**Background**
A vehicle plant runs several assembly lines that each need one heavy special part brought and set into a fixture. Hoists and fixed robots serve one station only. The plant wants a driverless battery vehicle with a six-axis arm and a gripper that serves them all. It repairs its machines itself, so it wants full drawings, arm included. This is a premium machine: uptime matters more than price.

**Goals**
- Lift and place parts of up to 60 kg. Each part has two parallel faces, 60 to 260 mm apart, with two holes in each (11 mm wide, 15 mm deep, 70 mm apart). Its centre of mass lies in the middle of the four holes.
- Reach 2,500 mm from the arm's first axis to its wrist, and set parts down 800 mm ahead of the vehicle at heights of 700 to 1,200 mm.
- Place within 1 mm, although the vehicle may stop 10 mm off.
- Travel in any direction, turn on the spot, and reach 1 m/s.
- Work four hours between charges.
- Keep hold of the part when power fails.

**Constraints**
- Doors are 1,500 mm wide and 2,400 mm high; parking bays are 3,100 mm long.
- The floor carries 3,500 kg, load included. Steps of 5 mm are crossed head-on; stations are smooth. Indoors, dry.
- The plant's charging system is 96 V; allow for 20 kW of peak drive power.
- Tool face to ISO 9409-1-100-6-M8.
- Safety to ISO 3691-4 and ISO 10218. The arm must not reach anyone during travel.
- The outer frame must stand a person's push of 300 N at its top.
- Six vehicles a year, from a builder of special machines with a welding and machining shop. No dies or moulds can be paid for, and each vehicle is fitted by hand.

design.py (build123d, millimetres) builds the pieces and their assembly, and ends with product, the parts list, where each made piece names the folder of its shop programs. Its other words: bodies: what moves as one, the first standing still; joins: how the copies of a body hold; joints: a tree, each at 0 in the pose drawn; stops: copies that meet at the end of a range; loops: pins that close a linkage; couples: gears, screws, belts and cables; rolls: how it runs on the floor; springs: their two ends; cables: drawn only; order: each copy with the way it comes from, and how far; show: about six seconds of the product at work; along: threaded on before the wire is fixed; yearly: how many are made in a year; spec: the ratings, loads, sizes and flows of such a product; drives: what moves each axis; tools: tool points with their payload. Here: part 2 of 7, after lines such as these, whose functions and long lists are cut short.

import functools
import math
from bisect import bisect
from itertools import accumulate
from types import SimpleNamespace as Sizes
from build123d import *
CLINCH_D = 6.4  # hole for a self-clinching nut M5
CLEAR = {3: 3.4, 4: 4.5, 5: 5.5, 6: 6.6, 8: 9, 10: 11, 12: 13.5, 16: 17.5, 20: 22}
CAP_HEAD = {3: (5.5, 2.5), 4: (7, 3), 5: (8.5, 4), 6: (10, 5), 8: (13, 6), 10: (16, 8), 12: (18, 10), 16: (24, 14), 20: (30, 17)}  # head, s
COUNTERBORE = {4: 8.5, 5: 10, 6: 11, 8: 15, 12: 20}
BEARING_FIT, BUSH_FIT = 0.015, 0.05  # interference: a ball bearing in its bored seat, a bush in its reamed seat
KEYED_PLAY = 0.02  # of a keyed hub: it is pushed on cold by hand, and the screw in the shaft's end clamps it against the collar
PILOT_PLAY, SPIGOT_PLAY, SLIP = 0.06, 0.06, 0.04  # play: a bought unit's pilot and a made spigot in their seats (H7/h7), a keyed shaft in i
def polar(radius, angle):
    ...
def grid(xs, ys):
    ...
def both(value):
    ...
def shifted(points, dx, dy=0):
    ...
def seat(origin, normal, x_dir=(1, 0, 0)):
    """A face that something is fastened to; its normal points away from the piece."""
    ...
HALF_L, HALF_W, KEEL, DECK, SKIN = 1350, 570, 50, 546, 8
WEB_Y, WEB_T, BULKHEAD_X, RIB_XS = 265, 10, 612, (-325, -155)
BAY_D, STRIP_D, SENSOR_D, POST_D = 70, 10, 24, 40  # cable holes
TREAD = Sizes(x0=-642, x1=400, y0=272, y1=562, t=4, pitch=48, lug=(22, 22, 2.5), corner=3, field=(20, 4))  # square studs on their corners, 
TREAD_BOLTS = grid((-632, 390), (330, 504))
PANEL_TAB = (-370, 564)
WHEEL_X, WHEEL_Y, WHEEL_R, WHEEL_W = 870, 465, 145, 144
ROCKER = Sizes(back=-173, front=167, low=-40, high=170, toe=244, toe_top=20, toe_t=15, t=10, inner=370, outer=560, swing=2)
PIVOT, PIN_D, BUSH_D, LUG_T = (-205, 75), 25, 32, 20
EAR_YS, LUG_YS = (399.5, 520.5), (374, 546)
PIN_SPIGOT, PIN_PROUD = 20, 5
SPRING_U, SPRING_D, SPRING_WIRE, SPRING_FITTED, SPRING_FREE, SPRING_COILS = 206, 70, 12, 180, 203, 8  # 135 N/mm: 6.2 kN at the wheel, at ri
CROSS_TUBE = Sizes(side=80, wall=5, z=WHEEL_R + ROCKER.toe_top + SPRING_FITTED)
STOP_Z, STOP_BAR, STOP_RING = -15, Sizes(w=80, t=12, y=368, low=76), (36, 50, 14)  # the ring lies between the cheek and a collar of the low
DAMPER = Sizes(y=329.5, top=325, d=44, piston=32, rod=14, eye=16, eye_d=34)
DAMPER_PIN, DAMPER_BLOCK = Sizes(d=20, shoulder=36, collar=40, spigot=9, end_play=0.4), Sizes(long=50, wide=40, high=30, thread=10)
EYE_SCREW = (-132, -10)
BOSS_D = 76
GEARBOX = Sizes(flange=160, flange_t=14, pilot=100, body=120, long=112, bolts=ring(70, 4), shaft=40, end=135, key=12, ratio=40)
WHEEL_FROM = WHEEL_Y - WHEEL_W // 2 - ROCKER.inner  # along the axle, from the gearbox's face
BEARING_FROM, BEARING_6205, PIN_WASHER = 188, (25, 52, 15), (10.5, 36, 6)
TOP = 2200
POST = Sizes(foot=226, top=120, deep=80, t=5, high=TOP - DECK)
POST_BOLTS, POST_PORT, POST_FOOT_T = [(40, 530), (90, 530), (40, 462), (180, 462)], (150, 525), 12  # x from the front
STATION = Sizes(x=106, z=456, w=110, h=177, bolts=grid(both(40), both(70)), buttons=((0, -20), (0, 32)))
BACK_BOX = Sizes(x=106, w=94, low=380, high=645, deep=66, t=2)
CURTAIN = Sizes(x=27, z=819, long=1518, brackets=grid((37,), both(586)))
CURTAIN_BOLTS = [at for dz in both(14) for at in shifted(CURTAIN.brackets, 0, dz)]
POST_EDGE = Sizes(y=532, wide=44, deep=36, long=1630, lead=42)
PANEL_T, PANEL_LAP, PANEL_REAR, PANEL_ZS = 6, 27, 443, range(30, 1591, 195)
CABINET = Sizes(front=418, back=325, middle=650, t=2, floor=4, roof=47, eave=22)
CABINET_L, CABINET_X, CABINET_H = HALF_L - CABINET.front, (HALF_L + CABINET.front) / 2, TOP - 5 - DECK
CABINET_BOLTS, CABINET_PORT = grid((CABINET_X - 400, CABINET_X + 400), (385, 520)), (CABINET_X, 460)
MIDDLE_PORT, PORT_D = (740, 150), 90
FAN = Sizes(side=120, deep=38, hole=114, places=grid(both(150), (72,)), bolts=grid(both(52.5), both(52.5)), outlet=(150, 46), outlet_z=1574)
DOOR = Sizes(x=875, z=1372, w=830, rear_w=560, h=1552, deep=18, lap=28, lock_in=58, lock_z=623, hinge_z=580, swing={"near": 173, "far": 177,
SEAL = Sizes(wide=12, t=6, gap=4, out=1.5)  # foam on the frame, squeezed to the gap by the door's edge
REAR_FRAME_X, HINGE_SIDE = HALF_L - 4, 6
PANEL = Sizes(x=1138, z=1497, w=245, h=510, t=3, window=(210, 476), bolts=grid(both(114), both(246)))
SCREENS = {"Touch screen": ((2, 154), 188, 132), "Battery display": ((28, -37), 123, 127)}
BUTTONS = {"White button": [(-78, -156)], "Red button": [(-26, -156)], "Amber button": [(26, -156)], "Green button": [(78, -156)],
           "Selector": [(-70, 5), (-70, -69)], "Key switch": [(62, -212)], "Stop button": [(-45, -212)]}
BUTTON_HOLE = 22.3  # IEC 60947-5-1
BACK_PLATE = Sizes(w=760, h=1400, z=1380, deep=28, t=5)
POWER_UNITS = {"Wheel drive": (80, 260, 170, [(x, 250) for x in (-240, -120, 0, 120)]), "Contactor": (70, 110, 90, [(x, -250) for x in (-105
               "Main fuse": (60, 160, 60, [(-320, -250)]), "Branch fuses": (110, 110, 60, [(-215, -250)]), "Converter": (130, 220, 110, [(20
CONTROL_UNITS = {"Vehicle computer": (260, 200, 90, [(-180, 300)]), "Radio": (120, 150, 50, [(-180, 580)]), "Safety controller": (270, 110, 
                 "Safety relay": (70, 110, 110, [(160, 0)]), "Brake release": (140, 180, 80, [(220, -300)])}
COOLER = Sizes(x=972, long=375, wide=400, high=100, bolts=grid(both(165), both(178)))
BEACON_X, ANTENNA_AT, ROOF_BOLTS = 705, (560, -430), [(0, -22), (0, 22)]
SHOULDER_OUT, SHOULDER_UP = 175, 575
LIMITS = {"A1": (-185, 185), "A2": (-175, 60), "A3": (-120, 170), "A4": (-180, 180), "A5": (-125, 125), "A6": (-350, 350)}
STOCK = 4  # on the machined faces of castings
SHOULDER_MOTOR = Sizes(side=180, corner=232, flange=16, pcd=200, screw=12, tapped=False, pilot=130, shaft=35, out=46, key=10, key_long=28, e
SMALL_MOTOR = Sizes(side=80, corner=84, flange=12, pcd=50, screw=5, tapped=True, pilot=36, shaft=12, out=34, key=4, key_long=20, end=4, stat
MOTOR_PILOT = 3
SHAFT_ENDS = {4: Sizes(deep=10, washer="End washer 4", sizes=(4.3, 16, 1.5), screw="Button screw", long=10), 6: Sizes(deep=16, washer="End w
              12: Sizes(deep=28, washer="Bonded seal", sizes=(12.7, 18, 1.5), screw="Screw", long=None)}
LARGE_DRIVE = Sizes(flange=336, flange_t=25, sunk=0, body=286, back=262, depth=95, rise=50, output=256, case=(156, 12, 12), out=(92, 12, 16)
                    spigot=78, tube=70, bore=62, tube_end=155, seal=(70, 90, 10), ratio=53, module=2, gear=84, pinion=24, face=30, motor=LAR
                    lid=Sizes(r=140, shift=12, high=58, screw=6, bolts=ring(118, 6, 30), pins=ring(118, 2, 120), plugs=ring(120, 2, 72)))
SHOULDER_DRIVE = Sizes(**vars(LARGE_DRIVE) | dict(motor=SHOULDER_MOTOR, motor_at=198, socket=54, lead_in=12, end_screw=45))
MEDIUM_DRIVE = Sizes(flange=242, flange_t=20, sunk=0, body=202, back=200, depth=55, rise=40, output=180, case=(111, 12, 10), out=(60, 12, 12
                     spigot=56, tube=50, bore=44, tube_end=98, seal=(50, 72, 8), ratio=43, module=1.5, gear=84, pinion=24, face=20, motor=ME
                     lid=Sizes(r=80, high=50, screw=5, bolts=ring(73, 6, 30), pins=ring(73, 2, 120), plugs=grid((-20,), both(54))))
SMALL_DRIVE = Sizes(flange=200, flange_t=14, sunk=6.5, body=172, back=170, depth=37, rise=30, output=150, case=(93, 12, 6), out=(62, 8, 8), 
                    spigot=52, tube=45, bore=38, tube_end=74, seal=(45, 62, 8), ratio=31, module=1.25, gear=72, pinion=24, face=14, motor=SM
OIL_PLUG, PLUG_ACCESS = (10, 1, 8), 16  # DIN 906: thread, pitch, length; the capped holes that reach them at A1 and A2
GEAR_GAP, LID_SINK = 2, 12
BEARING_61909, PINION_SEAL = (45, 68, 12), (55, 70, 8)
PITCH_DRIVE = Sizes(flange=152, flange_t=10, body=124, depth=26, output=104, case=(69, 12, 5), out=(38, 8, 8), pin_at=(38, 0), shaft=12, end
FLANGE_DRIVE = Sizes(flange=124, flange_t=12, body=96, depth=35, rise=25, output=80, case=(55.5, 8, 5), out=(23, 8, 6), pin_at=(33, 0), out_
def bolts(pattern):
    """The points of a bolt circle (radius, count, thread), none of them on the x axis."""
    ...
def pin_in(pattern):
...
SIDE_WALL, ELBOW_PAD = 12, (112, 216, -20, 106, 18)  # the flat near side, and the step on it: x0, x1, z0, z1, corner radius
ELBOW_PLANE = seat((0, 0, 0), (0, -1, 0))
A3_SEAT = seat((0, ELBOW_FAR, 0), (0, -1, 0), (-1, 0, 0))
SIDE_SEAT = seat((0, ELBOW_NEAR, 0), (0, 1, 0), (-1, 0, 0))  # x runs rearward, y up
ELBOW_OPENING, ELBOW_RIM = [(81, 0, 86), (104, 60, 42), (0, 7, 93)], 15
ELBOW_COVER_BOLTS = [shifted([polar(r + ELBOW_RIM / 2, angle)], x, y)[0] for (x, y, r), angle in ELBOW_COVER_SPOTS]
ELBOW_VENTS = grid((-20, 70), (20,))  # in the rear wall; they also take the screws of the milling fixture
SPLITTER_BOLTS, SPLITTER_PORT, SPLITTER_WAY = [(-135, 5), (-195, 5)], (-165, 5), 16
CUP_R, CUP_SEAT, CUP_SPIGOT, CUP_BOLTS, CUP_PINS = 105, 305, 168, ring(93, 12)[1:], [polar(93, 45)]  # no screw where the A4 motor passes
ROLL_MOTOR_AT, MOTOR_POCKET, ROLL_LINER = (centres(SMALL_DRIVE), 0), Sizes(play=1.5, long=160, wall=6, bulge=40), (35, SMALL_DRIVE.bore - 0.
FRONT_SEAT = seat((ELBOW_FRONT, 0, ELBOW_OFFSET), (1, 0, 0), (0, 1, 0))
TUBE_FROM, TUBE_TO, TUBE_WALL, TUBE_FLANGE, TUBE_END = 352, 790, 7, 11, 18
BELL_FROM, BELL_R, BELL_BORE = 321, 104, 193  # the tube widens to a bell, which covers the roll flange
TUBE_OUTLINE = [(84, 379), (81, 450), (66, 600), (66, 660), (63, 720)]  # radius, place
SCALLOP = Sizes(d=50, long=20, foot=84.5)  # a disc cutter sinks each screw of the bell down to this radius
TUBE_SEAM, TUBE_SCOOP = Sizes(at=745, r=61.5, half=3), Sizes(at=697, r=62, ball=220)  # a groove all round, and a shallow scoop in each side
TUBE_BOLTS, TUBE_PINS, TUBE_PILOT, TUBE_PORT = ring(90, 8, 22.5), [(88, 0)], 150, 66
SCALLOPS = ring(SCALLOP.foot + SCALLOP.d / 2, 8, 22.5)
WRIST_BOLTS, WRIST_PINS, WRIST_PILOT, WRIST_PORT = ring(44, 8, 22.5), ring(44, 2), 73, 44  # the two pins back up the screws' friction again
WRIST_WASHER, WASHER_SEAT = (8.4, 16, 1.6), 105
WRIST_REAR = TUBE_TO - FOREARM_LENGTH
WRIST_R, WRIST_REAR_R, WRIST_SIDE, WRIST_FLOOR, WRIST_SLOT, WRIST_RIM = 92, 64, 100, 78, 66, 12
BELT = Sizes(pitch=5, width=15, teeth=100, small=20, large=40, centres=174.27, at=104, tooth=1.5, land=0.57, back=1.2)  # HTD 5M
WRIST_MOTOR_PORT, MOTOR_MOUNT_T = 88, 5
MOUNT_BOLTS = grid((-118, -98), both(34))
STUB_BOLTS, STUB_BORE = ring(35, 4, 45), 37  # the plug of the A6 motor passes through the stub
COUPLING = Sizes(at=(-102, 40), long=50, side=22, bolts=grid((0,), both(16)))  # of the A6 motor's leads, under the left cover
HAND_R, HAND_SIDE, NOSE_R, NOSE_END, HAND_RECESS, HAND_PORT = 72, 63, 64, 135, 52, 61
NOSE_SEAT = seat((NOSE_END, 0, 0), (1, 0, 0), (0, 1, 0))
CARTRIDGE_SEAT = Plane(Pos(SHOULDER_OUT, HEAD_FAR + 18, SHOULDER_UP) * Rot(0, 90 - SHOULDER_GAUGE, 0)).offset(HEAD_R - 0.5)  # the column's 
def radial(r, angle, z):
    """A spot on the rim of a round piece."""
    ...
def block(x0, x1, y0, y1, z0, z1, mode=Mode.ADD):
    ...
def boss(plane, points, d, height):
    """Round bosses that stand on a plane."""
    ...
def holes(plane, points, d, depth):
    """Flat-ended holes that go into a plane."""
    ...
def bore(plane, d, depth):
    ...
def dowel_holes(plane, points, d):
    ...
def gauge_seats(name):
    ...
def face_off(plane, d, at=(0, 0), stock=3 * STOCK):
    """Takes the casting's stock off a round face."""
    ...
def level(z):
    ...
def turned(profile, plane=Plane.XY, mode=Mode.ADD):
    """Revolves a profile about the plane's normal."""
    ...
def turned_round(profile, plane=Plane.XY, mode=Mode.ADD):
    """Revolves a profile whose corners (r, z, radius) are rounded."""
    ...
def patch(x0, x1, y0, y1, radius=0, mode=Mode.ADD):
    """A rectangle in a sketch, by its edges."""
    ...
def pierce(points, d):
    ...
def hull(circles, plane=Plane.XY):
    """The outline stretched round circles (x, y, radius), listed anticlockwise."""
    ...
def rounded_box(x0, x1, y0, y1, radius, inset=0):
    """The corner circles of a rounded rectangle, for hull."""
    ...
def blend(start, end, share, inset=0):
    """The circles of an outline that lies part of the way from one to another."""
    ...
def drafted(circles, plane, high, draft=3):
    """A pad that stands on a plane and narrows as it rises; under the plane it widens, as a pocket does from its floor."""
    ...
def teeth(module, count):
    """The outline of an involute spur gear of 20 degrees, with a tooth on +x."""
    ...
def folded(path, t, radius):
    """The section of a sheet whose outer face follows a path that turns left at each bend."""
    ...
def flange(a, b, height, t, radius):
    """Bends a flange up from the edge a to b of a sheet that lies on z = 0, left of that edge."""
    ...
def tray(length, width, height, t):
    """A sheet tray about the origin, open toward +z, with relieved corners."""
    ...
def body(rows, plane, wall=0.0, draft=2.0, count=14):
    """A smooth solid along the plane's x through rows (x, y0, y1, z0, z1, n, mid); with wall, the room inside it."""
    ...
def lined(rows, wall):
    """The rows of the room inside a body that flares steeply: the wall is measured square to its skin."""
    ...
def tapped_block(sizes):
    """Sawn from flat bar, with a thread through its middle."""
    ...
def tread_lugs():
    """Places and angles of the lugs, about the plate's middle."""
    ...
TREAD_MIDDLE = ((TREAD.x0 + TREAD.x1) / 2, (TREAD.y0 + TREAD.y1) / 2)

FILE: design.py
def make_tread_plate():
    l, w, h = TREAD.lug
    lug = extrude(hull(rounded_box(-l / 2 - h, l / 2 + h, -w / 2 - h, w / 2 + h, TREAD.corner + h)), amount=h, dir=(0, 0, 1), taper=45)
    with BuildPart() as plate:
        with BuildSketch():
            Rectangle(TREAD.x1 - TREAD.x0, TREAD.y1 - TREAD.y0)
            pierce(shifted(TREAD_BOLTS, -TREAD_MIDDLE[0], -TREAD_MIDDLE[1]), CLEAR[6])
        extrude(amount=TREAD.t)
        add([Pos(x, y, TREAD.t) * Rot(0, 0, angle) * lug for x, y, angle in tread_lugs()])
        add([Pos(x, y, 0) * Rot(0, 0, angle) * lug for x, y, angle in tread_lugs()], mode=Mode.SUBTRACT)
    return plate.part


# ================================================================ rockers
def make_outer_cheek():
    r = ROCKER
    with BuildPart() as plate:
        with BuildSketch():
            Polygon((r.back, r.low), (r.front, r.low), (r.toe, r.toe_top - r.toe_t), (r.toe, r.toe_top), (r.front, r.toe_top), (r.front, r.high), (r.back, r.high), align=None)
            with Locations((0, 0)):
                Circle(BOSS_D / 2 - 6, mode=Mode.SUBTRACT)
            pierce([EYE_SCREW], 10)
        extrude(amount=r.t)
    return plate.part


def make_inner_cheek():
    r = ROCKER
    with BuildPart() as plate:
        with BuildSketch():
            Polygon((r.back, r.low), (r.toe, r.low), (r.toe, r.toe_top), (r.front, r.toe_top), (r.front, r.high), (r.back, r.high), align=None)
            Circle(GEARBOX.flange / 2 + 6)
            Circle(GEARBOX.pilot / 2, mode=Mode.SUBTRACT)
            pierce(GEARBOX.bolts, 10)
            pierce([(SPRING_U, STOP_Z)], DAMPER_PIN.d)
        extrude(amount=r.t)
    return plate.part


ROCKER_INSIDE = ROCKER.outer - ROCKER.inner - 2 * ROCKER.t


def flat_bar(length, width, t):
    with BuildPart() as plate:
        with BuildSketch():
            Rectangle(length, width)
        extrude(amount=t)
    return plate.part


def make_rocker_end():
    return flat_bar(ROCKER_INSIDE, ROCKER.high - ROCKER.low, ROCKER.t)


def make_rocker_top():
    return flat_bar(ROCKER.front - ROCKER.back - 2 * ROCKER.t, ROCKER_INSIDE, ROCKER.t)


def make_rocker_toe():
    return flat_bar(ROCKER.toe - ROCKER.front, ROCKER_INSIDE, ROCKER.toe_t)


def lug(radius, reach, half, hole):
    """An eye at the origin whose foot lies at x = reach."""
    with BuildPart() as plate:
        with BuildSketch():
            add(hull([(0, 0, radius), (reach + 40, 0, half)]))
            patch(reach, reach + 200, -100, 100, mode=Mode.SUBTRACT)
            Circle(hole / 2, mode=Mode.SUBTRACT)
        extrude(amount=LUG_T)
    return plate.part


def make_rocker_ear():
    return lug(31, ROCKER.back - PIVOT[0], 50, BUSH_D)


def fork_lug(hole):
    return lug(30, WHEEL_X + PIVOT[0] - BULKHEAD_X - WEB_T, 64, hole)


def make_pivot_lug():
    return fork_lug(PIN_D)


def make_inner_pivot_lug():
    return fork_lug(PIN_SPIGOT)


STOP_WINDOW = STOP_RING[1] + 2 * (SPRING_U - PIVOT[0]) * math.sin(math.radians(ROCKER.swing))


def make_stop_bar():
    with BuildPart() as bar:
        with BuildSketch():
            patch(-STOP_BAR.w / 2, STOP_BAR.w / 2, STOP_BAR.low, CROSS_TUBE.z)
            with Locations((0, WHEEL_R + STOP_Z)):
                RectangleRounded(STOP_RING[1] + 8, STOP_WINDOW, 10, mode=Mode.SUBTRACT)
            pierce([(0, DAMPER.top)], DAMPER_PIN.d)
        extrude(amount=STOP_BAR.t)
    return bar.part


def revolved(profile):
    with BuildPart() as piece:
        turned(profile)
    return piece.part


SPIGOT = [(0, 0), (22, 0, 0.5), (22, 16, 3), (0, 16)]
BOSS_LONG, BOSS_SEAT = 30, (BEARING_6205[1] + SLIP) / 2  # the load stands still on the outer ring, so it slides in
PIN_BODY = LUG_YS[1] - LUG_YS[0] + PIN_PROUD
PIN_LONG, PIN_THREAD = PIN_BODY + LUG_T - 4, 26  # the spigot ends inside its lug, so that the washer bears on the lug and the screw has length to stretch
PIVOT_PIN = [(0, -PIN_LONG), (PIN_SPIGOT / 2 - 0.02, -PIN_LONG, 1), (PIN_SPIGOT / 2 - 0.02, -PIN_BODY), (PIN_D / 2 - 0.02, -PIN_BODY, 0.5), (PIN_D / 2 - 0.02, 0), (20, 0), (20, 6, 1), (0, 6)]
JOURNAL_R = 12.505  # k5, for the bearing 6205
STUB_AXLE = [(6.75, GEARBOX.end + 5), (GEARBOX.shaft / 2 - 0.02, GEARBOX.end + 5, 1), (GEARBOX.shaft / 2 - 0.02, WHEEL_FROM + WHEEL_W), (24, WHEEL_FROM + WHEEL_W), (24, BEARING_FROM - 3, 0.5),
             (16, BEARING_FROM - 3), (16, BEARING_FROM), (JOURNAL_R, BEARING_FROM), (JOURNAL_R, BEARING_FROM + 14.5, 0.5), (6.75, BEARING_FROM + 14.5)]
HUB_WASHER = [(6.75, 0), (16, 0), (16, 2), (25, 2, 0.5), (25, 14, 2), (10, 14, 0.5), (10, 4), (6.75, 4)]


def make_spring_spigot():
    return revolved(SPIGOT)


def boss_profile(stock=0):
    """The seat of bearing 6205 is bored after welding, in line with the gearbox's; stock: what stays on its radius until then."""
    r, outside = BOSS_SEAT - stock, BOSS_D / 2
    return [(r, 0, 0.5 + stock), (outside - 6.1, 0, 0.5), (outside - 6.1, ROCKER.t), (outside, ROCKER.t), (outside, BOSS_LONG, 2), (r, BOSS_LONG, 1 + stock)]


def make_bearing_boss():
    return revolved(boss_profile())


def make_pivot_pin():
    with BuildPart() as pin:
        turned(PIVOT_PIN)
        holes(seat((0, 0, -PIN_LONG), (0, 0, -1)), [(0, 0)], 10, PIN_THREAD)
    return pin.part


def pin_reach(plate_y):
    """From the plate that carries a damper pin to the pin's free end."""
    return plate_y - DAMPER.y + (DAMPER.eye + DAMPER_PIN.end_play) / 2


def damper_pin(plate_y, ring_w=0):
    """Its shoulder stands on z = 0; ring_w: the width of the stop ring that it carries."""
    p, end = DAMPER_PIN, pin_reach(plate_y)
    r, hole, nose, body_r = (p.d - SLIP) / 2, CLEAR[DAMPER_BLOCK.thread] / 2, end - DAMPER.eye - p.end_play, p.shoulder / 2
    middle = [(body_r, ring_w), (p.collar / 2, ring_w), (p.collar / 2, nose, 1)] if ring_w else [(body_r, nose, 1)]
    return [(hole, -p.spigot), (r, -p.spigot, 0.5), (r, 0), (body_r, 0), *middle, (r, nose), (r, end, 0.5), (hole, end)]


LOWER_PIN, UPPER_PIN = damper_pin(ROCKER.inner, STOP_RING[2]), damper_pin(STOP_BAR.y - STOP_BAR.t)


def make_lower_damper_pin():
    return revolved(LOWER_PIN)


def make_upper_damper_pin():
    return revolved(UPPER_PIN)


def make_damper_block():
    return tapped_block(DAMPER_BLOCK)


def make_stub_axle():
    return revolved(STUB_AXLE)


def make_hub_washer():
    return revolved(HUB_WASHER)


def make_rocker_spring():
    r = SPRING_D / 2
    return revolved([(r - SPRING_WIRE, 0), (r, 0), (r, SPRING_FITTED), (r - SPRING_WIRE, SPRING_FITTED)])


# ================================================================ posts and panels
def post_width(z):
    return POST.foot + (POST.top - POST.foot) * z / POST.high


def panel_post_bolts():
    return [(post_width(z) - 16, z) for z in PANEL_ZS]


def post(up):
    """A tapered channel whose web lies on z = 0; its height runs along up * y."""
    t, edge = POST.t, 2 * POST.t
    slant = edge * math.hypot(1, (POST.foot - POST.top) / POST.high)
    corners = [(edge, 0), (POST.foot - slant, 0), (POST.top - slant, up * POST.high), (edge, up * POST.high)][::up]
    turn = lambda points: [(x, up * z) for x, z in points]
    with BuildPart() as channel:
        with BuildSketch():
            Polygon(*corners, align=None)
            with Locations((STATION.x, up * (STATION.z + 6))):
                RectangleRounded(56, 110, 8, mode=Mode.SUBTRACT)
            pierce(turn(shifted(STATION.bolts, STATION.x, STATION.z) + shifted(CURTAIN_BOLTS, 0, CURTAIN.z) + panel_post_bolts()), 5)
        extrude(amount=t)
        for a, b in zip(corners, corners[1:] + corners[:1]):
            if a[1] != b[1]:
                flange(a, b, POST.deep, t, t)
        holes(Plane.YZ.offset(t), [(up * POST_EDGE.lead, HALF_W - POST_EDGE.y)], STRIP_D, t)  # lead of the safety edge
    return channel.part


def make_near_post():
    return post(-1)


def make_far_post():
    return post(1)


def make_post_foot():
    x0, x1, y1 = POST.t, post_width(POST_FOOT_T) - POST.t - 0.1, HALF_W - POST.t
    with BuildPart() as plate:
        with BuildSketch():
            patch(x0, x1, 440, y1, 8)
            pierce(POST_BOLTS, CLEAR[8])
            pierce([POST_PORT], POST_D)
        extrude(amount=POST_FOOT_T)
    return plate.part


def make_post_cap():
    with BuildPart() as plate:
        with BuildSketch():
            patch(POST.t, POST.top - POST.t - 0.1, HALF_W - POST.deep, HALF_W - POST.t, 6)
        extrude(amount=POST.t)
    return plate.part


def make_station_plate():
    with BuildPart() as plate:
        with BuildSketch():
            RectangleRounded(STATION.w, STATION.h, 20)
            pierce(STATION.bolts, CLEAR[5])
            pierce(STATION.buttons, BUTTON_HOLE)
        extrude(amount=PANEL.t)
    return plate.part


def make_station_cover():
    b = BACK_BOX
    with BuildPart() as sheet:
        extrude(folded([(b.w / 2, 0), (b.w / 2, b.deep), (-b.w / 2, b.deep), (-b.w / 2, 0)], b.t, b.t), amount=b.high - b.low, dir=(0, 0, 1))
    return sheet.part


def panel_bolts():
    return shifted(panel_post_bolts(), -HALF_L, DECK) + [(CABINET.front + 14, DECK + z) for z in PANEL_ZS] + [PANEL_TAB]


def make_clear_panel():
    low, high = 4, TOP - CABINET.roof - 3 - DECK
    with BuildPart() as sheet:
        with BuildSketch():
            Polygon((post_width(low) - PANEL_LAP - HALF_L, DECK + low), (PANEL_REAR, DECK + low), (PANEL_REAR, DECK + high), (post_width(high) - PANEL_LAP - HALF_L, DECK + high), align=None)
            pierce(panel_bolts(), 7)  # room to expand
        extrude(amount=PANEL_T)
    return sheet.part


# ================================================================ cabinets
SHELL_DEEP = HALF_W - CABINET.t - CABINET.back


def make_cabinet_shell():
    """Its back lies on y = 0 and it is open toward +y."""
    half = CABINET_L / 2
    with BuildPart() as sheet:
        extrude(folded([(-half, SHELL_DEEP), (-half, 0), (half, 0), (half, SHELL_DEEP)], CABINET.t, CABINET.t), amount=CABINET_H, dir=(0, 0, 1))
        with BuildSketch(Plane.XZ):
            for x, z in FAN.places:
                with Locations((x, z)):
                    Circle(FAN.hole / 2)
                with Locations(*shifted(FAN.bolts, x, z)):
                    Circle(CLEAR[4] / 2)
                with Locations((x, FAN.outlet_z)):
                    RectangleRounded(*FAN.outlet, 10)
        extrude(amount=-CABINET.t, mode=Mode.SUBTRACT)
    return sheet.part


def hinge_bolts(hinge_x):
    return [(hinge_x - 3, DOOR.z + z + dz) for z in both(DOOR.hinge_z) for dz in both(40)]


SIDE_FRAME_BOLTS = hinge_bolts(DOOR.x - DOOR.w / 2 - HINGE_SIDE) + [(CABINET.front + 14, DECK + z) for z in PANEL_ZS]
REAR_FRAME_BOLTS = hinge_bolts(-DOOR.rear_w / 2 - HINGE_SIDE)


def door_frame(x0, x1, top, middle, width, bolts_at):
    with BuildPart() as plate:
        with BuildSketch():
            patch(x0, x1, DECK, top)
            with Locations((middle, DOOR.z)):
                RectangleRounded(width - 2 * DOOR.lap, DOOR.h - 2 * DOOR.lap, 10, mode=Mode.SUBTRACT)
            pierce(bolts_at, CLINCH_D)
        extrude(amount=CABINET.t)
    return plate.part


def make_door_frame():
    return door_frame(CABINET.front, HALF_L, DECK + CABINET_H, DOOR.x, DOOR.w, SIDE_FRAME_BOLTS)


def make_rear_frame():
    return door_frame(-CABINET.back, CABINET.back, TOP - CABINET.roof, 0, DOOR.rear_w, REAR_FRAME_BOLTS)


def make_cabinet_floor():
    with BuildPart() as plate:
        with BuildSketch():
            patch(CABINET.front + CABINET.t, HALF_L - CABINET.t, CABINET.back + CABINET.t, HALF_W - CABINET.t, 4)
            pierce(CABINET_BOLTS, CLEAR[8])
            pierce([CABINET_PORT], PORT_D)
        extrude(amount=CABINET.floor)
    return plate.part


def make_middle_wall():
    return flat_bar(2 * CABINET.back, TOP - CABINET.roof - DECK, CABINET.t)


ROOF_WIDE = HALF_W + CABINET.eave - CABINET.back + CABINET.t
ROOF_Y = HALF_W + CABINET.eave - ROOF_WIDE / 2
MIDDLE_X = (CABINET.middle + REAR_FRAME_X) / 2


def side_roof(antenna):
    with BuildPart() as roof:
        tray(CABINET_L + 2 * CABINET.t, ROOF_WIDE, CABINET.roof, CABINET.t)
        if antenna:
            at = (ANTENNA_AT[0] - CABINET_X, -ANTENNA_AT[1] - ROOF_Y)
            holes(level(CABINET.t), shifted(ROOF_BOLTS, *at), CLEAR[5], CABINET.t)
            holes(level(CABINET.t), [at], 16, CABINET.t)
    return roof.part


def make_near_roof():
    return side_roof(True)


def make_far_roof():
    return side_roof(False)


def make_middle_roof():
    t = CABINET.t
    with BuildPart() as roof:
        tray(REAR_FRAME_X - CABINET.middle, 2 * (CABINET.back - t), CABINET.roof, t)
        holes(level(t), shifted(COOLER.bolts, COOLER.x - MIDDLE_X) + shifted(ROOF_BOLTS, BEACON_X - MIDDLE_X), CLEAR[5], t)
        holes(level(t), [(COOLER.x - MIDDLE_X, 0)], 260, t)
        holes(level(t), [(BEACON_X - MIDDLE_X, 0)], 16, t)
    return roof.part


def door(width, panel=False, vents=False):
    """Its outer face lies on z = 0, the hinges toward -x."""
    t, at = CABINET.t, (PANEL.x - DOOR.x, DOOR.z - PANEL.z)
    with BuildPart() as leaf:
        tray(width, DOOR.h, DOOR.deep - SEAL.gap, t)  # its corners are welded shut and ground
        with BuildSketch():
            with Locations(*grid((width / 2 - DOOR.lock_in,), both(DOOR.lock_z))):
                Circle(10.2)
            if panel:
                with Locations(at):
                    RectangleRounded(*PANEL.window, 5)
                with Locations(*shifted(PANEL.bolts, *at)):
                    Circle(CLINCH_D / 2)
            if vents:  # air for the roof fan
                with Locations(*grid((-130, 0), range(480, 680, 20))):
                    SlotOverall(110, 7)
        extrude(amount=t, mode=Mode.SUBTRACT)
    return leaf.part


def make_near_door():
    return door(DOOR.w, panel=True)


def make_far_door():
    return door(DOOR.w)


def make_rear_door():
    return door(DOOR.rear_w, vents=True)


def screen_bolts(name):
    at, w, h = SCREENS[name]
    return grid(both(w / 2 - 7), both(h / 2 - 7))


def make_operator_plate():
    with BuildPart() as plate:
        with BuildSketch():
            RectangleRounded(PANEL.w, PANEL.h, 4)
            pierce(PANEL.bolts, CLEAR[5])
            pierce([p for points in BUTTONS.values() for p in points], BUTTON_HOLE)
            for name, (at, w, h) in SCREENS.items():
                with Locations(at):
                    RectangleRounded(w - 30, h - 30, 2, mode=Mode.SUBTRACT)
                pierce(shifted(screen_bolts(name), *at), CLEAR[4])
        extrude(amount=PANEL.t)
    return plate.part


def unit_bolts(height):
    return grid((0,), both(height / 2 + 10))


def back_plate(units):
    """Its face lies on z = 0; two flanges stand it off the cabinet's back."""
    b = BACK_PLATE
    x, y = b.w / 2 - 2 * b.t, b.h / 2
    with BuildPart() as sheet:
        with BuildSketch():
            Rectangle(2 * x, 2 * y)
            pierce([(-px - dx, py + dy) for _, h, _, places in units.values() for px, py in places for dx, dy in unit_bolts(h)], 5)
        extrude(amount=b.t)
        flange((x, -y), (x, y), b.deep, b.t, b.t)
        flange((-x, y), (-x, -y), b.deep, b.t, b.t)
    return sheet.part


def make_power_plate():
    return back_plate(POWER_UNITS)


def make_control_plate():
    return back_plate(CONTROL_UNITS)


# ================================================================ arm castings: the outside and the room as poured, then the machined features
@functools.cache
def base_outside():
    with BuildPart() as outside:
        half = FOOT / 2
        loft([hull(rounded_box(-half, half, -half, half, 40, inset), level(z)) for z, inset in ((-STOCK, 0), (FOOT_T + STOCK, 1.5))])
        turned([(0, 0), (BASE_R + 4, 0), (BASE_R, BASE_H - 10), (BASE_R - 3, BASE_H - 3), (BASE_R - 10, BASE_H), (0, BASE_H)])
        loft([hull(rounded_box(-BASE_PAD - STOCK, -150, -142, 142, 14, inset), level(z)) for z, inset in ((-STOCK, -1.5), (BASE_H - 16, 1.5))])
    return outside.part


@functools.cache
def base_room():
    """The hollow under the floor, the well round the reducer, and the cable way between them."""
    rim, under, pad = BASE_R - 16, BASE_SEAT - BASE_FLOOR, LARGE_DRIVE.output / 2 + 10
    with BuildPart() as room:
        turned([(0, -2 * STOCK), (rim - 6, -2 * STOCK), (rim - 11, under - 2, 8), (130, under - 2), (124, under - STOCK), (0, under - STOCK)])
        turned([(0, BASE_SEAT + STOCK), (pad, BASE_SEAT + STOCK), (pad + 10, BASE_SEAT - 8), (rim - 4, BASE_SEAT - 8, 6), (rim - 1, BASE_H + 1), (0, BASE_H + 1)])
        turned([(0, 90), (37, 90), (35, 140), (0, 140)])
        loft([hull(rounded_box(26 - BASE_PAD, -120, -118, 118, 14, inset), level(z)) for z, inset in ((-2 * STOCK, 0), (under - 2, 3))])
        boss(BOX_SEAT.offset(-32), [(0, BASE_PORT[1])], BASE_PORT[0], 40)
    return room.part


def make_base():
    drive, top, under = LARGE_DRIVE, level(BASE_SEAT), seat((0, 0, BASE_SEAT - BASE_FLOOR), (0, 0, -1))
    with BuildPart() as base:
        add(base_outside())
        add(base_room(), mode=Mode.SUBTRACT)
        face_off(seat((0, 0, 0), (0, 0, -1)), 900)
        block(-BASE_PAD - 20, -BASE_PAD, -200, 200, -10, BASE_H, Mode.SUBTRACT)
        face_off(top, drive.output)  # pilot for the reducer's output
        face_off(under, 2 * drive.out[0] + 44)
        holes(top, bolts(drive.out), CLEAR[16], BASE_FLOOR)
        holes(top, DRAINS, CLEAR[6], BASE_FLOOR + 10)
        holes(level(FOOT_T + STOCK), FOOT_BOLTS, 40, STOCK)
        holes(level(FOOT_T), FOOT_BOLTS, CLEAR[20], FOOT_T)
        holes(seat((0, 0, 0), (0, 0, -1)), FOOT_PINS, PIN_HOLE, 20)
        holes(BOX_SEAT, BOX_BOLTS, 8, 20)
        holes(level(FOOT_T + STOCK), FOOT_EYES, 16, FOOT_T + STOCK)
        dowel_holes(top, BASE_PINS, drive.pin)
        gauge_seats("Base")
    return base.part


NECK_PLANE = seat((0, 0, 0), (0, 1, 0), (0, 0, 1))
HEAD_PLANE = seat((SHOULDER_OUT, 0, SHOULDER_UP), (0, 1, 0))
PEDESTAL_PLANE = seat((A1_MOTOR_SEAT.origin.X, 0, 0), (0, 0, 1))


def head_half(outline, reach, share=1.0, wall=0):
    """The head from the parting to y = reach, where it has drawn in by that share toward the outline."""
    draft = abs(reach) * math.tan(math.radians(HEAD_DRAFT))
    return Solid.make_loft([hull(blend(HEAD_WAIST, outline, share * t ** 3, wall + draft * t), LINK_PLANE.offset(-reach * t)).outer_wire() for t in (0, 0.25, 0.48, 0.68, 0.85, 1)])


def skirt_rib(x, side):
    s = SKIRT_RIB
    grow = lambda y: (s.crest[-1][0] - y) * math.tan(math.radians(HEAD_DRAFT))
    return Solid.make_loft([hull([(x, s.z, s.boss + grow(y)), (x, top - s.r, s.r + grow(y))], LINK_PLANE.offset(-side * y)).outer_wire() for y, top in s.crest])


@functools.cache
def column_outside():
    low, r, flange_r, pad = COLUMN_SEAT - STOCK, SKIRT_R, LARGE_DRIVE.flange / 2, A1_MOTOR_SEAT.origin.Z + STOCK
    with BuildPart() as outside:
        turned_round([(0, low), (flange_r + 2, low), (flange_r + 4, COLUMN_SEAT), (r - 12, COLUMN_SEAT), (r - 10, 204, 4), (r - 2, 211, 5), (r - 2, 226, 4), (r - 6, 231, 3), (r, 240, 10),
                      (r, SKIRT_TOP - 9, 50), (0, SKIRT_TOP + 40)])
        turned_round([(0, 250), (104, 250), (118, 385, 60), (118, pad), (0, pad)], PEDESTAL_PLANE)
        add(head_half(HEAD_CHEEK, CHEEK) + head_half(HEAD_BACK, HEAD_FAR - STOCK))
        add(body(NECK_ROWS, NECK_PLANE, count=9))
        add([skirt_rib(x, side) for x, side in grid(SKIRT_RIB.xs, (-1, 1))])
        for panel in CHEEK_PANELS:
            add(drafted(panel, LINK_PLANE.offset(-CHEEK_FLOOR), CHEEK_FLOOR - CHEEK - 12, 12), mode=Mode.SUBTRACT)
        lug = Plane(BUFFER_SEAT.origin, x_dir=BUFFER_SEAT.x_dir, z_dir=-BUFFER_SEAT.y_dir)
        loft([hull(rounded_box(-half, half, -2 * half - 18, 0, 8), lug.offset(z)) for z, half in ((BUFFER.y, 26), (BUFFER.d / 2 + 1, 21))])
    return outside.part


@functools.cache
def column_room():
    w, r, pilot, flange = COLUMN_WALL, SKIRT_R - COLUMN_WALL, LARGE_DRIVE.body / 2 - STOCK, HEAD_FAR + HEAD_FLANGE
    with BuildPart() as room:
        turned_round([(0, COLUMN_SEAT - 15), (pilot, COLUMN_SEAT - 15), (pilot, 204), (r - 14, 204, 6), (r, 240, 20), (r, SKIRT_TOP - 18, 50 - w), (0, SKIRT_TOP + 40 - w)])
        turned([(0, 260), (96, 260), (104, 378), (88, A1_MOTOR_SEAT.origin.Z - 20), (0, A1_MOTOR_SEAT.origin.Z - 20)], PEDESTAL_PLANE)
        add(head_half(HEAD_CHEEK, CHEEK_INSIDE, 0.66, w) + head_half(HEAD_BACK, HEAD_FAR - STOCK + w, 0.8, w))
        add(body(NECK_ROOM, NECK_PLANE, count=9))
        turned([(0, HEAD_FAR - 10), (HEAD_R + 34, HEAD_FAR - 10), (HEAD_R - 6, flange), (0, flange)], HEAD_PLANE, Mode.SUBTRACT)  # the flange that carries the A2 reducer
        turned([(0, HEAD_FAR - 10), (pilot, HEAD_FAR - 10), (pilot, flange + 5), (0, flange + 5)], HEAD_PLANE)
        boss(A2_MOTOR_SEAT.offset(-30), [(0, 0)], SHOULDER_MOTOR.pilot - 2 * STOCK, 40)
    return room.part

def make_column():
    drive = LARGE_DRIVE
    with BuildPart() as column:
        add(column_outside())
        add(column_room(), mode=Mode.SUBTRACT)
        for face in (A1_SEAT, A2_SEAT):
            face_off(face, 350)
            bore(face, drive.body, HEAD_FLANGE + 2)
            holes(face, bolts(drive.case), 12, 26)
            dowel_holes(face, pin_in(drive.case), drive.pin)
        with BuildSketch(A2_MOTOR_SEAT), Locations(A2_PAD.at):
            RectangleRounded(A2_PAD.side, A2_PAD.side, A2_PAD.r)
        extrude(amount=2 * STOCK, mode=Mode.SUBTRACT)
        bore(A2_MOTOR_SEAT, SHOULDER_MOTOR.pilot, HEAD_NEAR - CHEEK_INSIDE + 1)
        holes(A2_MOTOR_SEAT, motor_bolts(SHOULDER_MOTOR), 12, HEAD_NEAR - CHEEK_INSIDE + 1)
        for points, d in (([CHEEK_PORT], POST_D), (A2_ACCESS, PLUG_ACCESS), (RESOLVER_BOLTS, 6), (CHEEK_VENTS, CLEAR[6])):
            holes(FLOOR_SEAT.offset(1), points, d, CHEEK_FLOOR - CHEEK_INSIDE + 2)
        with BuildSketch(A1_MOTOR_SEAT):
            patch(-170, A1_PAD_EDGE, -170, 170)
        extrude(amount=STOCK, mode=Mode.SUBTRACT)
        bore(A1_MOTOR_SEAT, drive.motor.pilot, MOTOR_PILOT + 1)
        bore(A1_MOTOR_SEAT, PINION_PORT, 22)
        holes(A1_MOTOR_SEAT, motor_bolts(drive.motor), 12, A1_PAD_DEEP)
        holes(A1_SEAT, SKIRT_VENTS, CLEAR[6], SKIRT_TOP + 10 - COLUMN_SEAT)
        holes(LINK_PLANE.offset(SKIRT_R), RIB_VENTS, CLEAR[6], 2 * SKIRT_R)
        holes(level(A1_ACCESS_Z + 12), A1_ACCESS, PLUG_ACCESS + 6, 12)
        holes(level(A1_ACCESS_Z), A1_ACCESS, PLUG_ACCESS, 16)
        bore(BUFFER_SEAT, 8, 24)
        bore(CARTRIDGE_SEAT, 10, 11)
        gauge_seats("Column")
    return column.part


def hub_plane(hub, z=0):
    return LINK_PLANE.shift_origin((hub.x, 0, 0)).offset(z)


def hub_seat(hub):
    """The face of a link's hub that lies on a reducer's output."""
    return seat((hub.x, -LINK_FACE, 0), (0, 1, 0))


@functools.cache
def link_outside():
    with BuildPart() as outside:
        add(body(LINK_ROWS, LINK_PLANE))
        for hub in (LOWER_HUB, UPPER_HUB):
            low, top = LINK_FACE - PILOT_DEEP, hub.top + STOCK
            turned([(0, low), (hub.r - 4, low, 4), (hub.r, LINK_PARTING), (hub.r - 3, top - 26), (hub.r - 10, top - 11), (hub.cover / 2 + 3, top), (0, top)], hub_plane(hub))
        s = STOP_LUG
        loft([hull(rounded_box(s.x0, s.x1, -s.half, s.half, 14, inset), LINK_PLANE.offset(z)) for z, inset in ((s.root, 0), (s.top + 4, 2.5), (s.top, 6.5))], ruled=True)
    return outside.part


@functools.cache
def link_room():
    with BuildPart() as room:
        add(body(LINK_ROWS, LINK_PLANE, LINK_WALL))
        for hub in (LOWER_HUB, UPPER_HUB):
            floor, r, lid, way = LINK_FACE + HUB_FLOOR + 2, hub.r - LINK_WALL - 4, hub.top - 14, hub.drive.bore / 2 + 2
            turned([(0, LINK_FACE), (hub.drive.out[0] + 24, LINK_FACE), (hub.drive.out[0] + 17, floor), (0, floor)], hub_plane(hub), Mode.SUBTRACT)  # the floor stays thick under the screws
            turned([(0, LINK_FACE - 8), (way, LINK_FACE - 8), (way, floor), (r, floor, 5), (r, lid, 10), (hub.opening / 2, lid), (hub.opening / 2, hub.top + 8), (0, hub.top + 8)], hub_plane(hub))
    return room.part


def make_link():
    with BuildPart() as link:
        add(link_outside())
        add(link_room(), mode=Mode.SUBTRACT)
        for hub in (LOWER_HUB, UPPER_HUB):
            radius, _, screw = hub.drive.out
            face_off(hub_seat(hub), hub.drive.output)
            face_off(hub_plane(hub, hub.top), 2 * hub.r)
            holes(hub_plane(hub, LINK_FACE + HUB_FLOOR + 10), bolts(hub.drive.out), CAP_HEAD[screw][0] + 4, 10)
            holes(hub_seat(hub), bolts(hub.drive.out), CLEAR[screw], HUB_FLOOR)
            holes(hub_plane(hub, hub.top), hub.bolts, 6, 16)
            dowel_holes(hub_seat(hub), pin_in(hub.drive.out), hub.drive.pin)
        gauge_seats("Link")
        block(-LOWER_HUB.r - 10, 1 - LOWER_HUB.r, 15 - LINK_PARTING, -LOWER_HUB.top, -30, 30, Mode.SUBTRACT)  # where the gate is milled off
        holes(LINK_PLANE.offset(LOWER_HUB.top), CORE_VENTS, CLEAR[6], LOWER_HUB.top - LINK_FACE)
    return link.part


def beyond_side(y):
    """All that lies further out than y on the elbow's near side."""
    return Pos(0, y, 0) * Box(600, 100, 400, align=(Align.CENTER, Align.MIN, Align.CENTER), mode=Mode.PRIVATE)


def behind_elbow(wall=0):
    """All that lies behind the elbow's rear face, which has draft from the parting."""
    x = ELBOW_ROWS[0][0] + wall + 0.5
    return extrude(Face(Wire.make_polygon([(x, 0), (x + 4, 160), (x - 20, 160), (x - 20, -160), (x + 4, -160)])), amount=160, both=True, mode=Mode.PRIVATE)


def elbow_pad(y, wall=0):
    return drafted(rounded_box(*ELBOW_PAD, wall), ELBOW_PLANE.offset(-y), y - 20, -3)


@functools.cache
def elbow_outside():
    far, near = ELBOW_FAR - STOCK, ELBOW_NEAR + STOCK
    with BuildPart() as outside:
        add(body(ELBOW_ROWS, ELBOW_PLANE, count=26))
        add(elbow_pad(near + 2))
        add([beyond_side(near), behind_elbow()], mode=Mode.SUBTRACT)
        turned_round([(0, 0), (124, 0), (121, -far, 3), (0, -far)], ELBOW_PLANE)
        boss(FRONT_SEAT.offset(-MOTOR_POCKET.bulge), [ROLL_MOTOR_AT], SMALL_MOTOR.side + 2 * (MOTOR_POCKET.play + MOTOR_POCKET.wall), MOTOR_POCKET.bulge + STOCK)
    return outside.part


@functools.cache
def elbow_room():
    w, inner = ELBOW_WALL, ELBOW_NEAR - SIDE_WALL
    with BuildPart() as room:
        add(body(lined(ELBOW_ROWS[:-1] + [(ELBOW_FRONT - 22, *ELBOW_ROWS[-1][1:])], w), ELBOW_PLANE, count=26))
        add(elbow_pad(inner + 2, w + 1))
        add([beyond_side(inner), behind_elbow(w)], mode=Mode.SUBTRACT)
        extrude(hull(ELBOW_OPENING, SIDE_SEAT.offset(2 * STOCK)), amount=SIDE_WALL + 3 * STOCK, dir=(0, -1, 0))
        turned([(0, 16), (176, 16), (118, -23), (0, -23)], A3_SEAT, Mode.SUBTRACT)  # the flange that carries the A3 reducer runs out into the wall
        boss(FRONT_SEAT.offset(-30), [(0, 0)], CUP_SPIGOT - 2 * STOCK + 2, 40)
        boss(ELBOW_PLANE.offset(30), [(0, 0)], MEDIUM_DRIVE.body - 2 * STOCK, 64)
        with BuildSketch(FRONT_SEAT.offset(-MOTOR_POCKET.long)), Locations(ROLL_MOTOR_AT):
            Circle(SMALL_MOTOR.corner / 2 + MOTOR_POCKET.play)
            Rectangle(SMALL_MOTOR.side + 2 * MOTOR_POCKET.play, SMALL_MOTOR.corner + 2 * STOCK, mode=Mode.INTERSECT)
        extrude(amount=MOTOR_POCKET.long + 10)
    return room.part


def make_elbow_housing():
    drive = MEDIUM_DRIVE
    with BuildPart() as housing:
        add(elbow_outside())
        add(elbow_room(), mode=Mode.SUBTRACT)
        face_off(A3_SEAT, 246)
        bore(A3_SEAT, drive.body, drive.depth + 2)
        holes(A3_SEAT, bolts(drive.case), 10, 38)  # through the flange
        face_off(SIDE_SEAT, 700)
        holes(SIDE_SEAT, ELBOW_COVER_BOLTS, 5, SIDE_WALL + 2)
        holes(SIDE_SEAT, SPLITTER_BOLTS, 8, 22)
        holes(SIDE_SEAT, [SPLITTER_PORT], SPLITTER_WAY, 50)
        holes(SIDE_SEAT, [SPLITTER_PORT], CLEAR[6], 2 * ELBOW_NEAR)  # a vent in the far wall
        face_off(FRONT_SEAT, 260)
        bore(FRONT_SEAT, CUP_SPIGOT, 24)
        holes(FRONT_SEAT, CUP_BOLTS, 6, 18)
        dowel_holes(A3_SEAT, pin_in(drive.case), drive.pin)
        dowel_holes(FRONT_SEAT, CUP_PINS, 6)
        gauge_seats("Elbow housing")
        holes(ALONG.offset(ELBOW_ROWS[0][0] + 15), ELBOW_VENTS, CLEAR[6], 20)
    return housing.part


ALONG = seat((0, 0, 0), (1, 0, 0), (0, 1, 0))


@functools.cache
def forearm_outside():
    with BuildPart() as outside:
        bell = [(BELL_R, BELL_FROM - STOCK), (BELL_R, TUBE_FROM + 8, 20), (*TUBE_OUTLINE[0], 8)]
        turned_round([(0, BELL_FROM - STOCK), *bell, *((r, x, 300) for r, x in TUBE_OUTLINE[1:]), (62, TUBE_TO + 2 * STOCK), (0, TUBE_TO + 2 * STOCK)], ALONG)
        seam, scoop = TUBE_SEAM, TUBE_SCOOP
        turned([(seam.r, seam.at), (seam.r + seam.half, seam.at - seam.half), (seam.r + seam.half, seam.at + seam.half)], ALONG, Mode.SUBTRACT)
        with Locations(*((scoop.at, y, 0) for y in both(scoop.r + scoop.ball))):
            Sphere(scoop.ball, mode=Mode.SUBTRACT)
    return outside.part


@functools.cache
def forearm_room():
    inner, way = TUBE_TO - TUBE_END - 2, TUBE_PORT / 2 - 3
    with BuildPart() as room:
        skirt, port = BELL_BORE / 2 - 3, TUBE_PILOT / 2 - 3
        turned([(0, BELL_FROM - 10), (skirt, BELL_FROM - 10), (skirt, TUBE_FROM - STOCK), (port, TUBE_FROM - STOCK), (port, TUBE_FROM + 10), *((r - TUBE_WALL, x) for r, x in TUBE_OUTLINE),
                (55, inner, 2), (way, inner), (way, TUBE_TO + 14), (0, TUBE_TO + 14)], ALONG)
    return room.part


TUBE_REAR_SEAT, TUBE_FRONT_SEAT = seat((TUBE_FROM, 0, 0), (-1, 0, 0), (0, 1, 0)), ALONG.offset(TUBE_TO)
BELL_SEAT = TUBE_REAR_SEAT.offset(TUBE_FROM - BELL_FROM)


def make_forearm():
    with BuildPart() as tube:
        add(forearm_outside())
        add(forearm_room(), mode=Mode.SUBTRACT)
        face_off(BELL_SEAT, 230)
        bore(BELL_SEAT, BELL_BORE, TUBE_FROM - BELL_FROM)
        bore(TUBE_REAR_SEAT, TUBE_PILOT, 6)
        holes(TUBE_REAR_SEAT, TUBE_BOLTS, CLEAR[6], TUBE_FLANGE)
        holes(TUBE_REAR_SEAT.offset(-TUBE_FLANGE), SCALLOPS, SCALLOP.d, SCALLOP.long)
        face_off(TUBE_FRONT_SEAT.offset(STOCK), 140)
        turned([((WRIST_PILOT - SPIGOT_PLAY) / 2, 0), (70, 0), (70, STOCK), ((WRIST_PILOT - SPIGOT_PLAY) / 2, STOCK)], TUBE_FRONT_SEAT, Mode.SUBTRACT)
        holes(TUBE_FRONT_SEAT, WRIST_BOLTS, CLEAR[8], TUBE_END + 1)
        bore(TUBE_FRONT_SEAT.offset(STOCK), TUBE_PORT, TUBE_END + 2 * STOCK)
        bore(TUBE_FRONT_SEAT.offset(-TUBE_END), WASHER_SEAT, STOCK)
        dowel_holes(TUBE_REAR_SEAT, TUBE_PINS, 6)
        dowel_holes(TUBE_FRONT_SEAT, WRIST_PINS, 8)
        gauge_seats("Forearm")
    return tube.part


def oval(y, grow=0):
    """The outline of the wrist's cheeks at y: round A5 and round the A5 motor."""
    return hull([(0, 0, WRIST_R + grow), (-BELT.centres, 0, WRIST_REAR_R + grow)], ELBOW_PLANE.offset(-y))


def cheek(side, y=WRIST_FLOOR):
    """A face of the wrist's left (1) or right (-1) cheek; its x points forward."""
    return seat((0, side * y, 0), (0, side, 0))


def wrist_cover_bolts():
    front, rear = WRIST_R - WRIST_RIM / 2, WRIST_REAR_R - WRIST_RIM / 2
    flanks = [polar((front + rear) / 2, a) for a in both(math.degrees(math.acos((rear - front) / BELT.centres)))]
    return [polar(front, a) for a in (-105, -35, 35, 105)] + shifted(flanks, -BELT.centres / 2) + shifted([polar(rear, a) for a in (-115, 115)], -BELT.centres)


def hand_sweep(grow):
    """All that the hand passes through between its limits, seen along A5."""
    limit, r = LIMITS["A5"][1], NOSE_R + 5 + grow
    end = Vector(*polar(r, limit + 90)) + Vector(*polar(260, limit))
    tip = -r / math.sin(math.radians(limit))
    with BuildSketch(ELBOW_PLANE) as sweep:
        Polygon((tip, 0), (end.X, -end.Y), (150, -end.Y), (150, end.Y), (end.X, end.Y), align=None)
    return sweep.sketch


@functools.cache
def wrist_outside():
    side = WRIST_SIDE + STOCK
    with BuildPart() as outside:
        loft([oval(y, grow) for y, grow in ((-side, 0), (-80, 3), (-45, 5), (0, 6.5), (45, 5), (80, 3), (side, 0))], ruled=True)
        turned([(0, WRIST_REAR - STOCK), (61, WRIST_REAR - STOCK), (64, WRIST_REAR + 10), (68, WRIST_REAR + 45), (0, WRIST_REAR + 45)], ALONG)
    return outside.part


@functools.cache
def wrist_room():
    """The motor chamber, the slot for the hand, and the pockets in both cheeks."""
    with BuildPart() as room:
        extrude(oval(-WRIST_SLOT, -4), amount=2 * WRIST_SLOT, dir=(0, 1, 0))
        extrude(hand_sweep(20), amount=100, both=True, mode=Mode.SUBTRACT)
        block(WRIST_REAR - 20, WRIST_REAR + 20, -100, 100, -100, 100, Mode.SUBTRACT)
        extrude(hand_sweep(0), amount=WRIST_SLOT, both=True)
        for side in (-1, 1):
            extrude(oval(side * (WRIST_FLOOR + 3), -WRIST_RIM - 3), amount=30, dir=(0, side, 0))
            boss(cheek(side, 50), [(-BELT.centres, 0)], WRIST_MOTOR_PORT, 40)
        boss(cheek(-1, 50), [(0, 0)], PITCH_DRIVE.body - 2 * STOCK, 40)
        boss(cheek(1, 50), [(0, 0)], STUB_SEAT - 2 * STOCK, 40)
        turned([(0, -10), (WRIST_PORT / 2, -10), (WRIST_PORT / 2, 7), (34, 19), (34, 30), (0, 30)], ALONG.offset(WRIST_REAR))
    return room.part


WRIST_REAR_SEAT = seat((WRIST_REAR, 0, 0), (-1, 0, 0), (0, 1, 0))
STUB_SEAT = 56


def make_wrist_housing():
    with BuildPart() as housing:
        add(wrist_outside())
        add(wrist_room(), mode=Mode.SUBTRACT)
        for side in (-1, 1):
            face_off(cheek(side, WRIST_SIDE), 600)
            extrude(oval(side * WRIST_FLOOR, -WRIST_RIM), amount=30, dir=(0, side, 0), mode=Mode.SUBTRACT)
            holes(cheek(side, WRIST_SIDE), wrist_cover_bolts(), 4, 12)
        bore(cheek(-1), PITCH_DRIVE.body, 14)
        holes(cheek(-1), bolts(PITCH_DRIVE.case) + MOUNT_BOLTS, 5, 18)
        bore(cheek(1), STUB_SEAT, 14)
        holes(cheek(1), STUB_BOLTS, 5, 13)
        face_off(WRIST_REAR_SEAT, 200)
        bore(WRIST_REAR_SEAT, WRIST_PILOT, STOCK + 1)
        holes(WRIST_REAR_SEAT, WRIST_BOLTS, 8, 27)
        dowel_holes(WRIST_REAR_SEAT, WRIST_PINS, 8)
        holes(cheek(1), shifted(COUPLING.bolts, *COUPLING.at), 4, 10)
        gauge_seats("Wrist housing")
    return housing.part


@functools.cache
def hand_outside():
    with BuildPart() as outside:
        turned([(0, -HAND_SIDE), (HAND_R - 2, -HAND_SIDE, 4), (HAND_R + 1, 0), (HAND_R - 2, HAND_SIDE, 4), (0, HAND_SIDE)], ELBOW_PLANE)
        turned([(0, 10), (NOSE_R - 4, 10), (NOSE_R - 3, 70), (NOSE_R, 100), (NOSE_R, NOSE_END + STOCK), (0, NOSE_END + STOCK)], ALONG)
    return outside.part


@functools.cache
def hand_room():
    with BuildPart() as room:
        turned([(0, -39), (HAND_R - 10, -39, 5), (HAND_R - 10, 46, 5), (HAND_PORT / 2, 46), (HAND_PORT / 2, HAND_SIDE + 5), (0, HAND_SIDE + 5)], seat((0, 0, 0), (0, 1, 0)))
        turned([(0, 44), (44, 44), (53, 75), (53, 105), (FLANGE_DRIVE.body / 2 - 3, 115), (FLANGE_DRIVE.body / 2 - 3, NOSE_END + 10), (0, NOSE_END + 10)], ALONG)
    return room.part


def make_hand():
    with BuildPart() as hand:
        add(hand_outside())
        add(hand_room(), mode=Mode.SUBTRACT)
        face_off(cheek(-1, HAND_RECESS + 2), PITCH_DRIVE.body + 4)
        face_off(cheek(-1, HAND_RECESS), PITCH_DRIVE.output)
        holes(cheek(-1, HAND_RECESS), bolts(PITCH_DRIVE.out), 8, 18)
        holes(cheek(1, HAND_SIDE), [(0, 0)], BEARING_61909[1] - BEARING_FIT, BEARING_61909[2])
        face_off(NOSE_SEAT, 140)
        bore(NOSE_SEAT, FLANGE_DRIVE.body, 26)
        holes(NOSE_SEAT, bolts(FLANGE_DRIVE.case), 5, 14)
        dowel_holes(cheek(-1, HAND_RECESS), [PITCH_DRIVE.pin_at], 6)
        gauge_seats("Hand")
    return hand.part


# ================================================================ arm: turned, milled, cut and printed pieces
def hub_cover(hub):
    with BuildPart() as cover:
        with BuildSketch():
            Circle(hub.cover / 2)
            pierce(hub.bolts, CLEAR[6])
        extrude(amount=HUB_COVER_T)
    return cover.part


def make_lower_hub_cover():
    return hub_cover(LOWER_HUB)


def make_upper_hub_cover():
    return hub_cover(UPPER_HUB)


def gear_blank(drive):
    r = drive.module * (drive.gear + 2) / 2
    return [(drive.spigot / 2, 0, 0.5), (r, 0), (r, drive.face), (drive.spigot / 2, drive.face, 0.5)]


def head_sink(drive):
    """Under a gear case the heads of a gear's screws are sunk."""
    return drive.hub[2] + 1 if drive.lid else 0


def centre_gear(drive):
    with BuildPart() as gear:
        turned(gear_blank(drive))
        extrude(teeth(drive.module, drive.gear), amount=drive.face, dir=(0, 0, 1), mode=Mode.INTERSECT)
        holes(level(drive.face), bolts(drive.hub), CLEAR[drive.hub[2]], drive.face)
        if drive.lid:
            holes(under(0), bolts(drive.hub), COUNTERBORE[drive.hub[2]], head_sink(drive))
    return gear.part


def make_large_gear():
    return centre_gear(LARGE_DRIVE)


def make_elbow_gear():
    return centre_gear(MEDIUM_DRIVE)


def make_roll_gear():
    return centre_gear(SMALL_DRIVE)


# Each pinion is overhung on its motor's shaft, and has no bearing but the motor's two. At rated torque the large one's teeth take 1150 N, 115 from the flange:
# 132 N m, where its motor allows 2000 N at the shaft's end, 158 N m. The shoulder's take the same, 78 from the flange: 90 of 138 N m.
SHAFT_COLLAR, END_GRIP = 6, 21  # END_GRIP: what the washer and the shaft take of the end screw's length
SOCKET_R = PINION_SEAL[0] / 2  # the teeth are smaller than the socket, and pass its seal
RUN_OUT, RUN_OUT_D = radial(SOCKET_R, 0, 54), 12  # a cross hole, into which the slotting tool for the blind keyway runs out
RELIEF_D, RELIEF_W = 43, 4  # the shoulder's pinion has a groove for that, as a cross hole would open into the oil


def pinion_teeth(drive):
    """Where a pinion's teeth begin and end, from the motor's flange."""
    high = drive.motor_at - drive.end + GEAR_GAP
    return high - drive.face - 2 * GEAR_GAP, high


def pinion_bore(drive):
    return drive.motor.shaft + KEYED_PLAY


def socket_end(drive):
    return drive.motor.out + 1


def washer_seat(drive):
    """Where the washer of the shaft's end screw lies, from the motor's flange."""
    return drive.motor.out + drive.end_screw - END_GRIP if drive.socket else socket_end(drive)


def neck_radius(drive):
    """Under the roots of a pinion's teeth, so that the hob runs out."""
    return math.floor(drive.module * (drive.pinion - 2.5) - 1) / 2


def pinion_blank(drive):
    (low, high), seat_z, motor = pinion_teeth(drive), washer_seat(drive), drive.motor
    bore_r, tip, neck = pinion_bore(drive) / 2, drive.module * (drive.pinion + 2) / 2, neck_radius(drive)
    crown = [(neck, low), (tip, low), (tip, high)]
    if drive.socket:
        recess, hole = COUNTERBORE[motor.end] / 2, CLEAR[motor.end] / 2
        return [(bore_r, SHAFT_COLLAR, 0.5), (SOCKET_R, SHAFT_COLLAR, 1), (SOCKET_R, drive.socket - drive.lead_in), (SOCKET_R - drive.lead_in / 2, drive.socket), (neck, drive.socket), *crown,
                (recess, high), (recess, seat_z), (hole, seat_z), (hole, socket_end(drive)), (bore_r, socket_end(drive))]
    recess = SHAFT_ENDS[motor.end].sizes[1] / 2 + 0.5
    end = [(recess, high), (recess, seat_z), (bore_r, seat_z)] if seat_z < high else [(bore_r, high, 0.5)]
    return [(bore_r, SHAFT_COLLAR, 0.5), (neck, SHAFT_COLLAR, 0.5), *crown, *end]


def keyway_end(drive):
    return RUN_OUT.origin.Z if drive is LARGE_DRIVE else socket_end(drive) - RELIEF_W / 2 * (drive is SHOULDER_DRIVE)
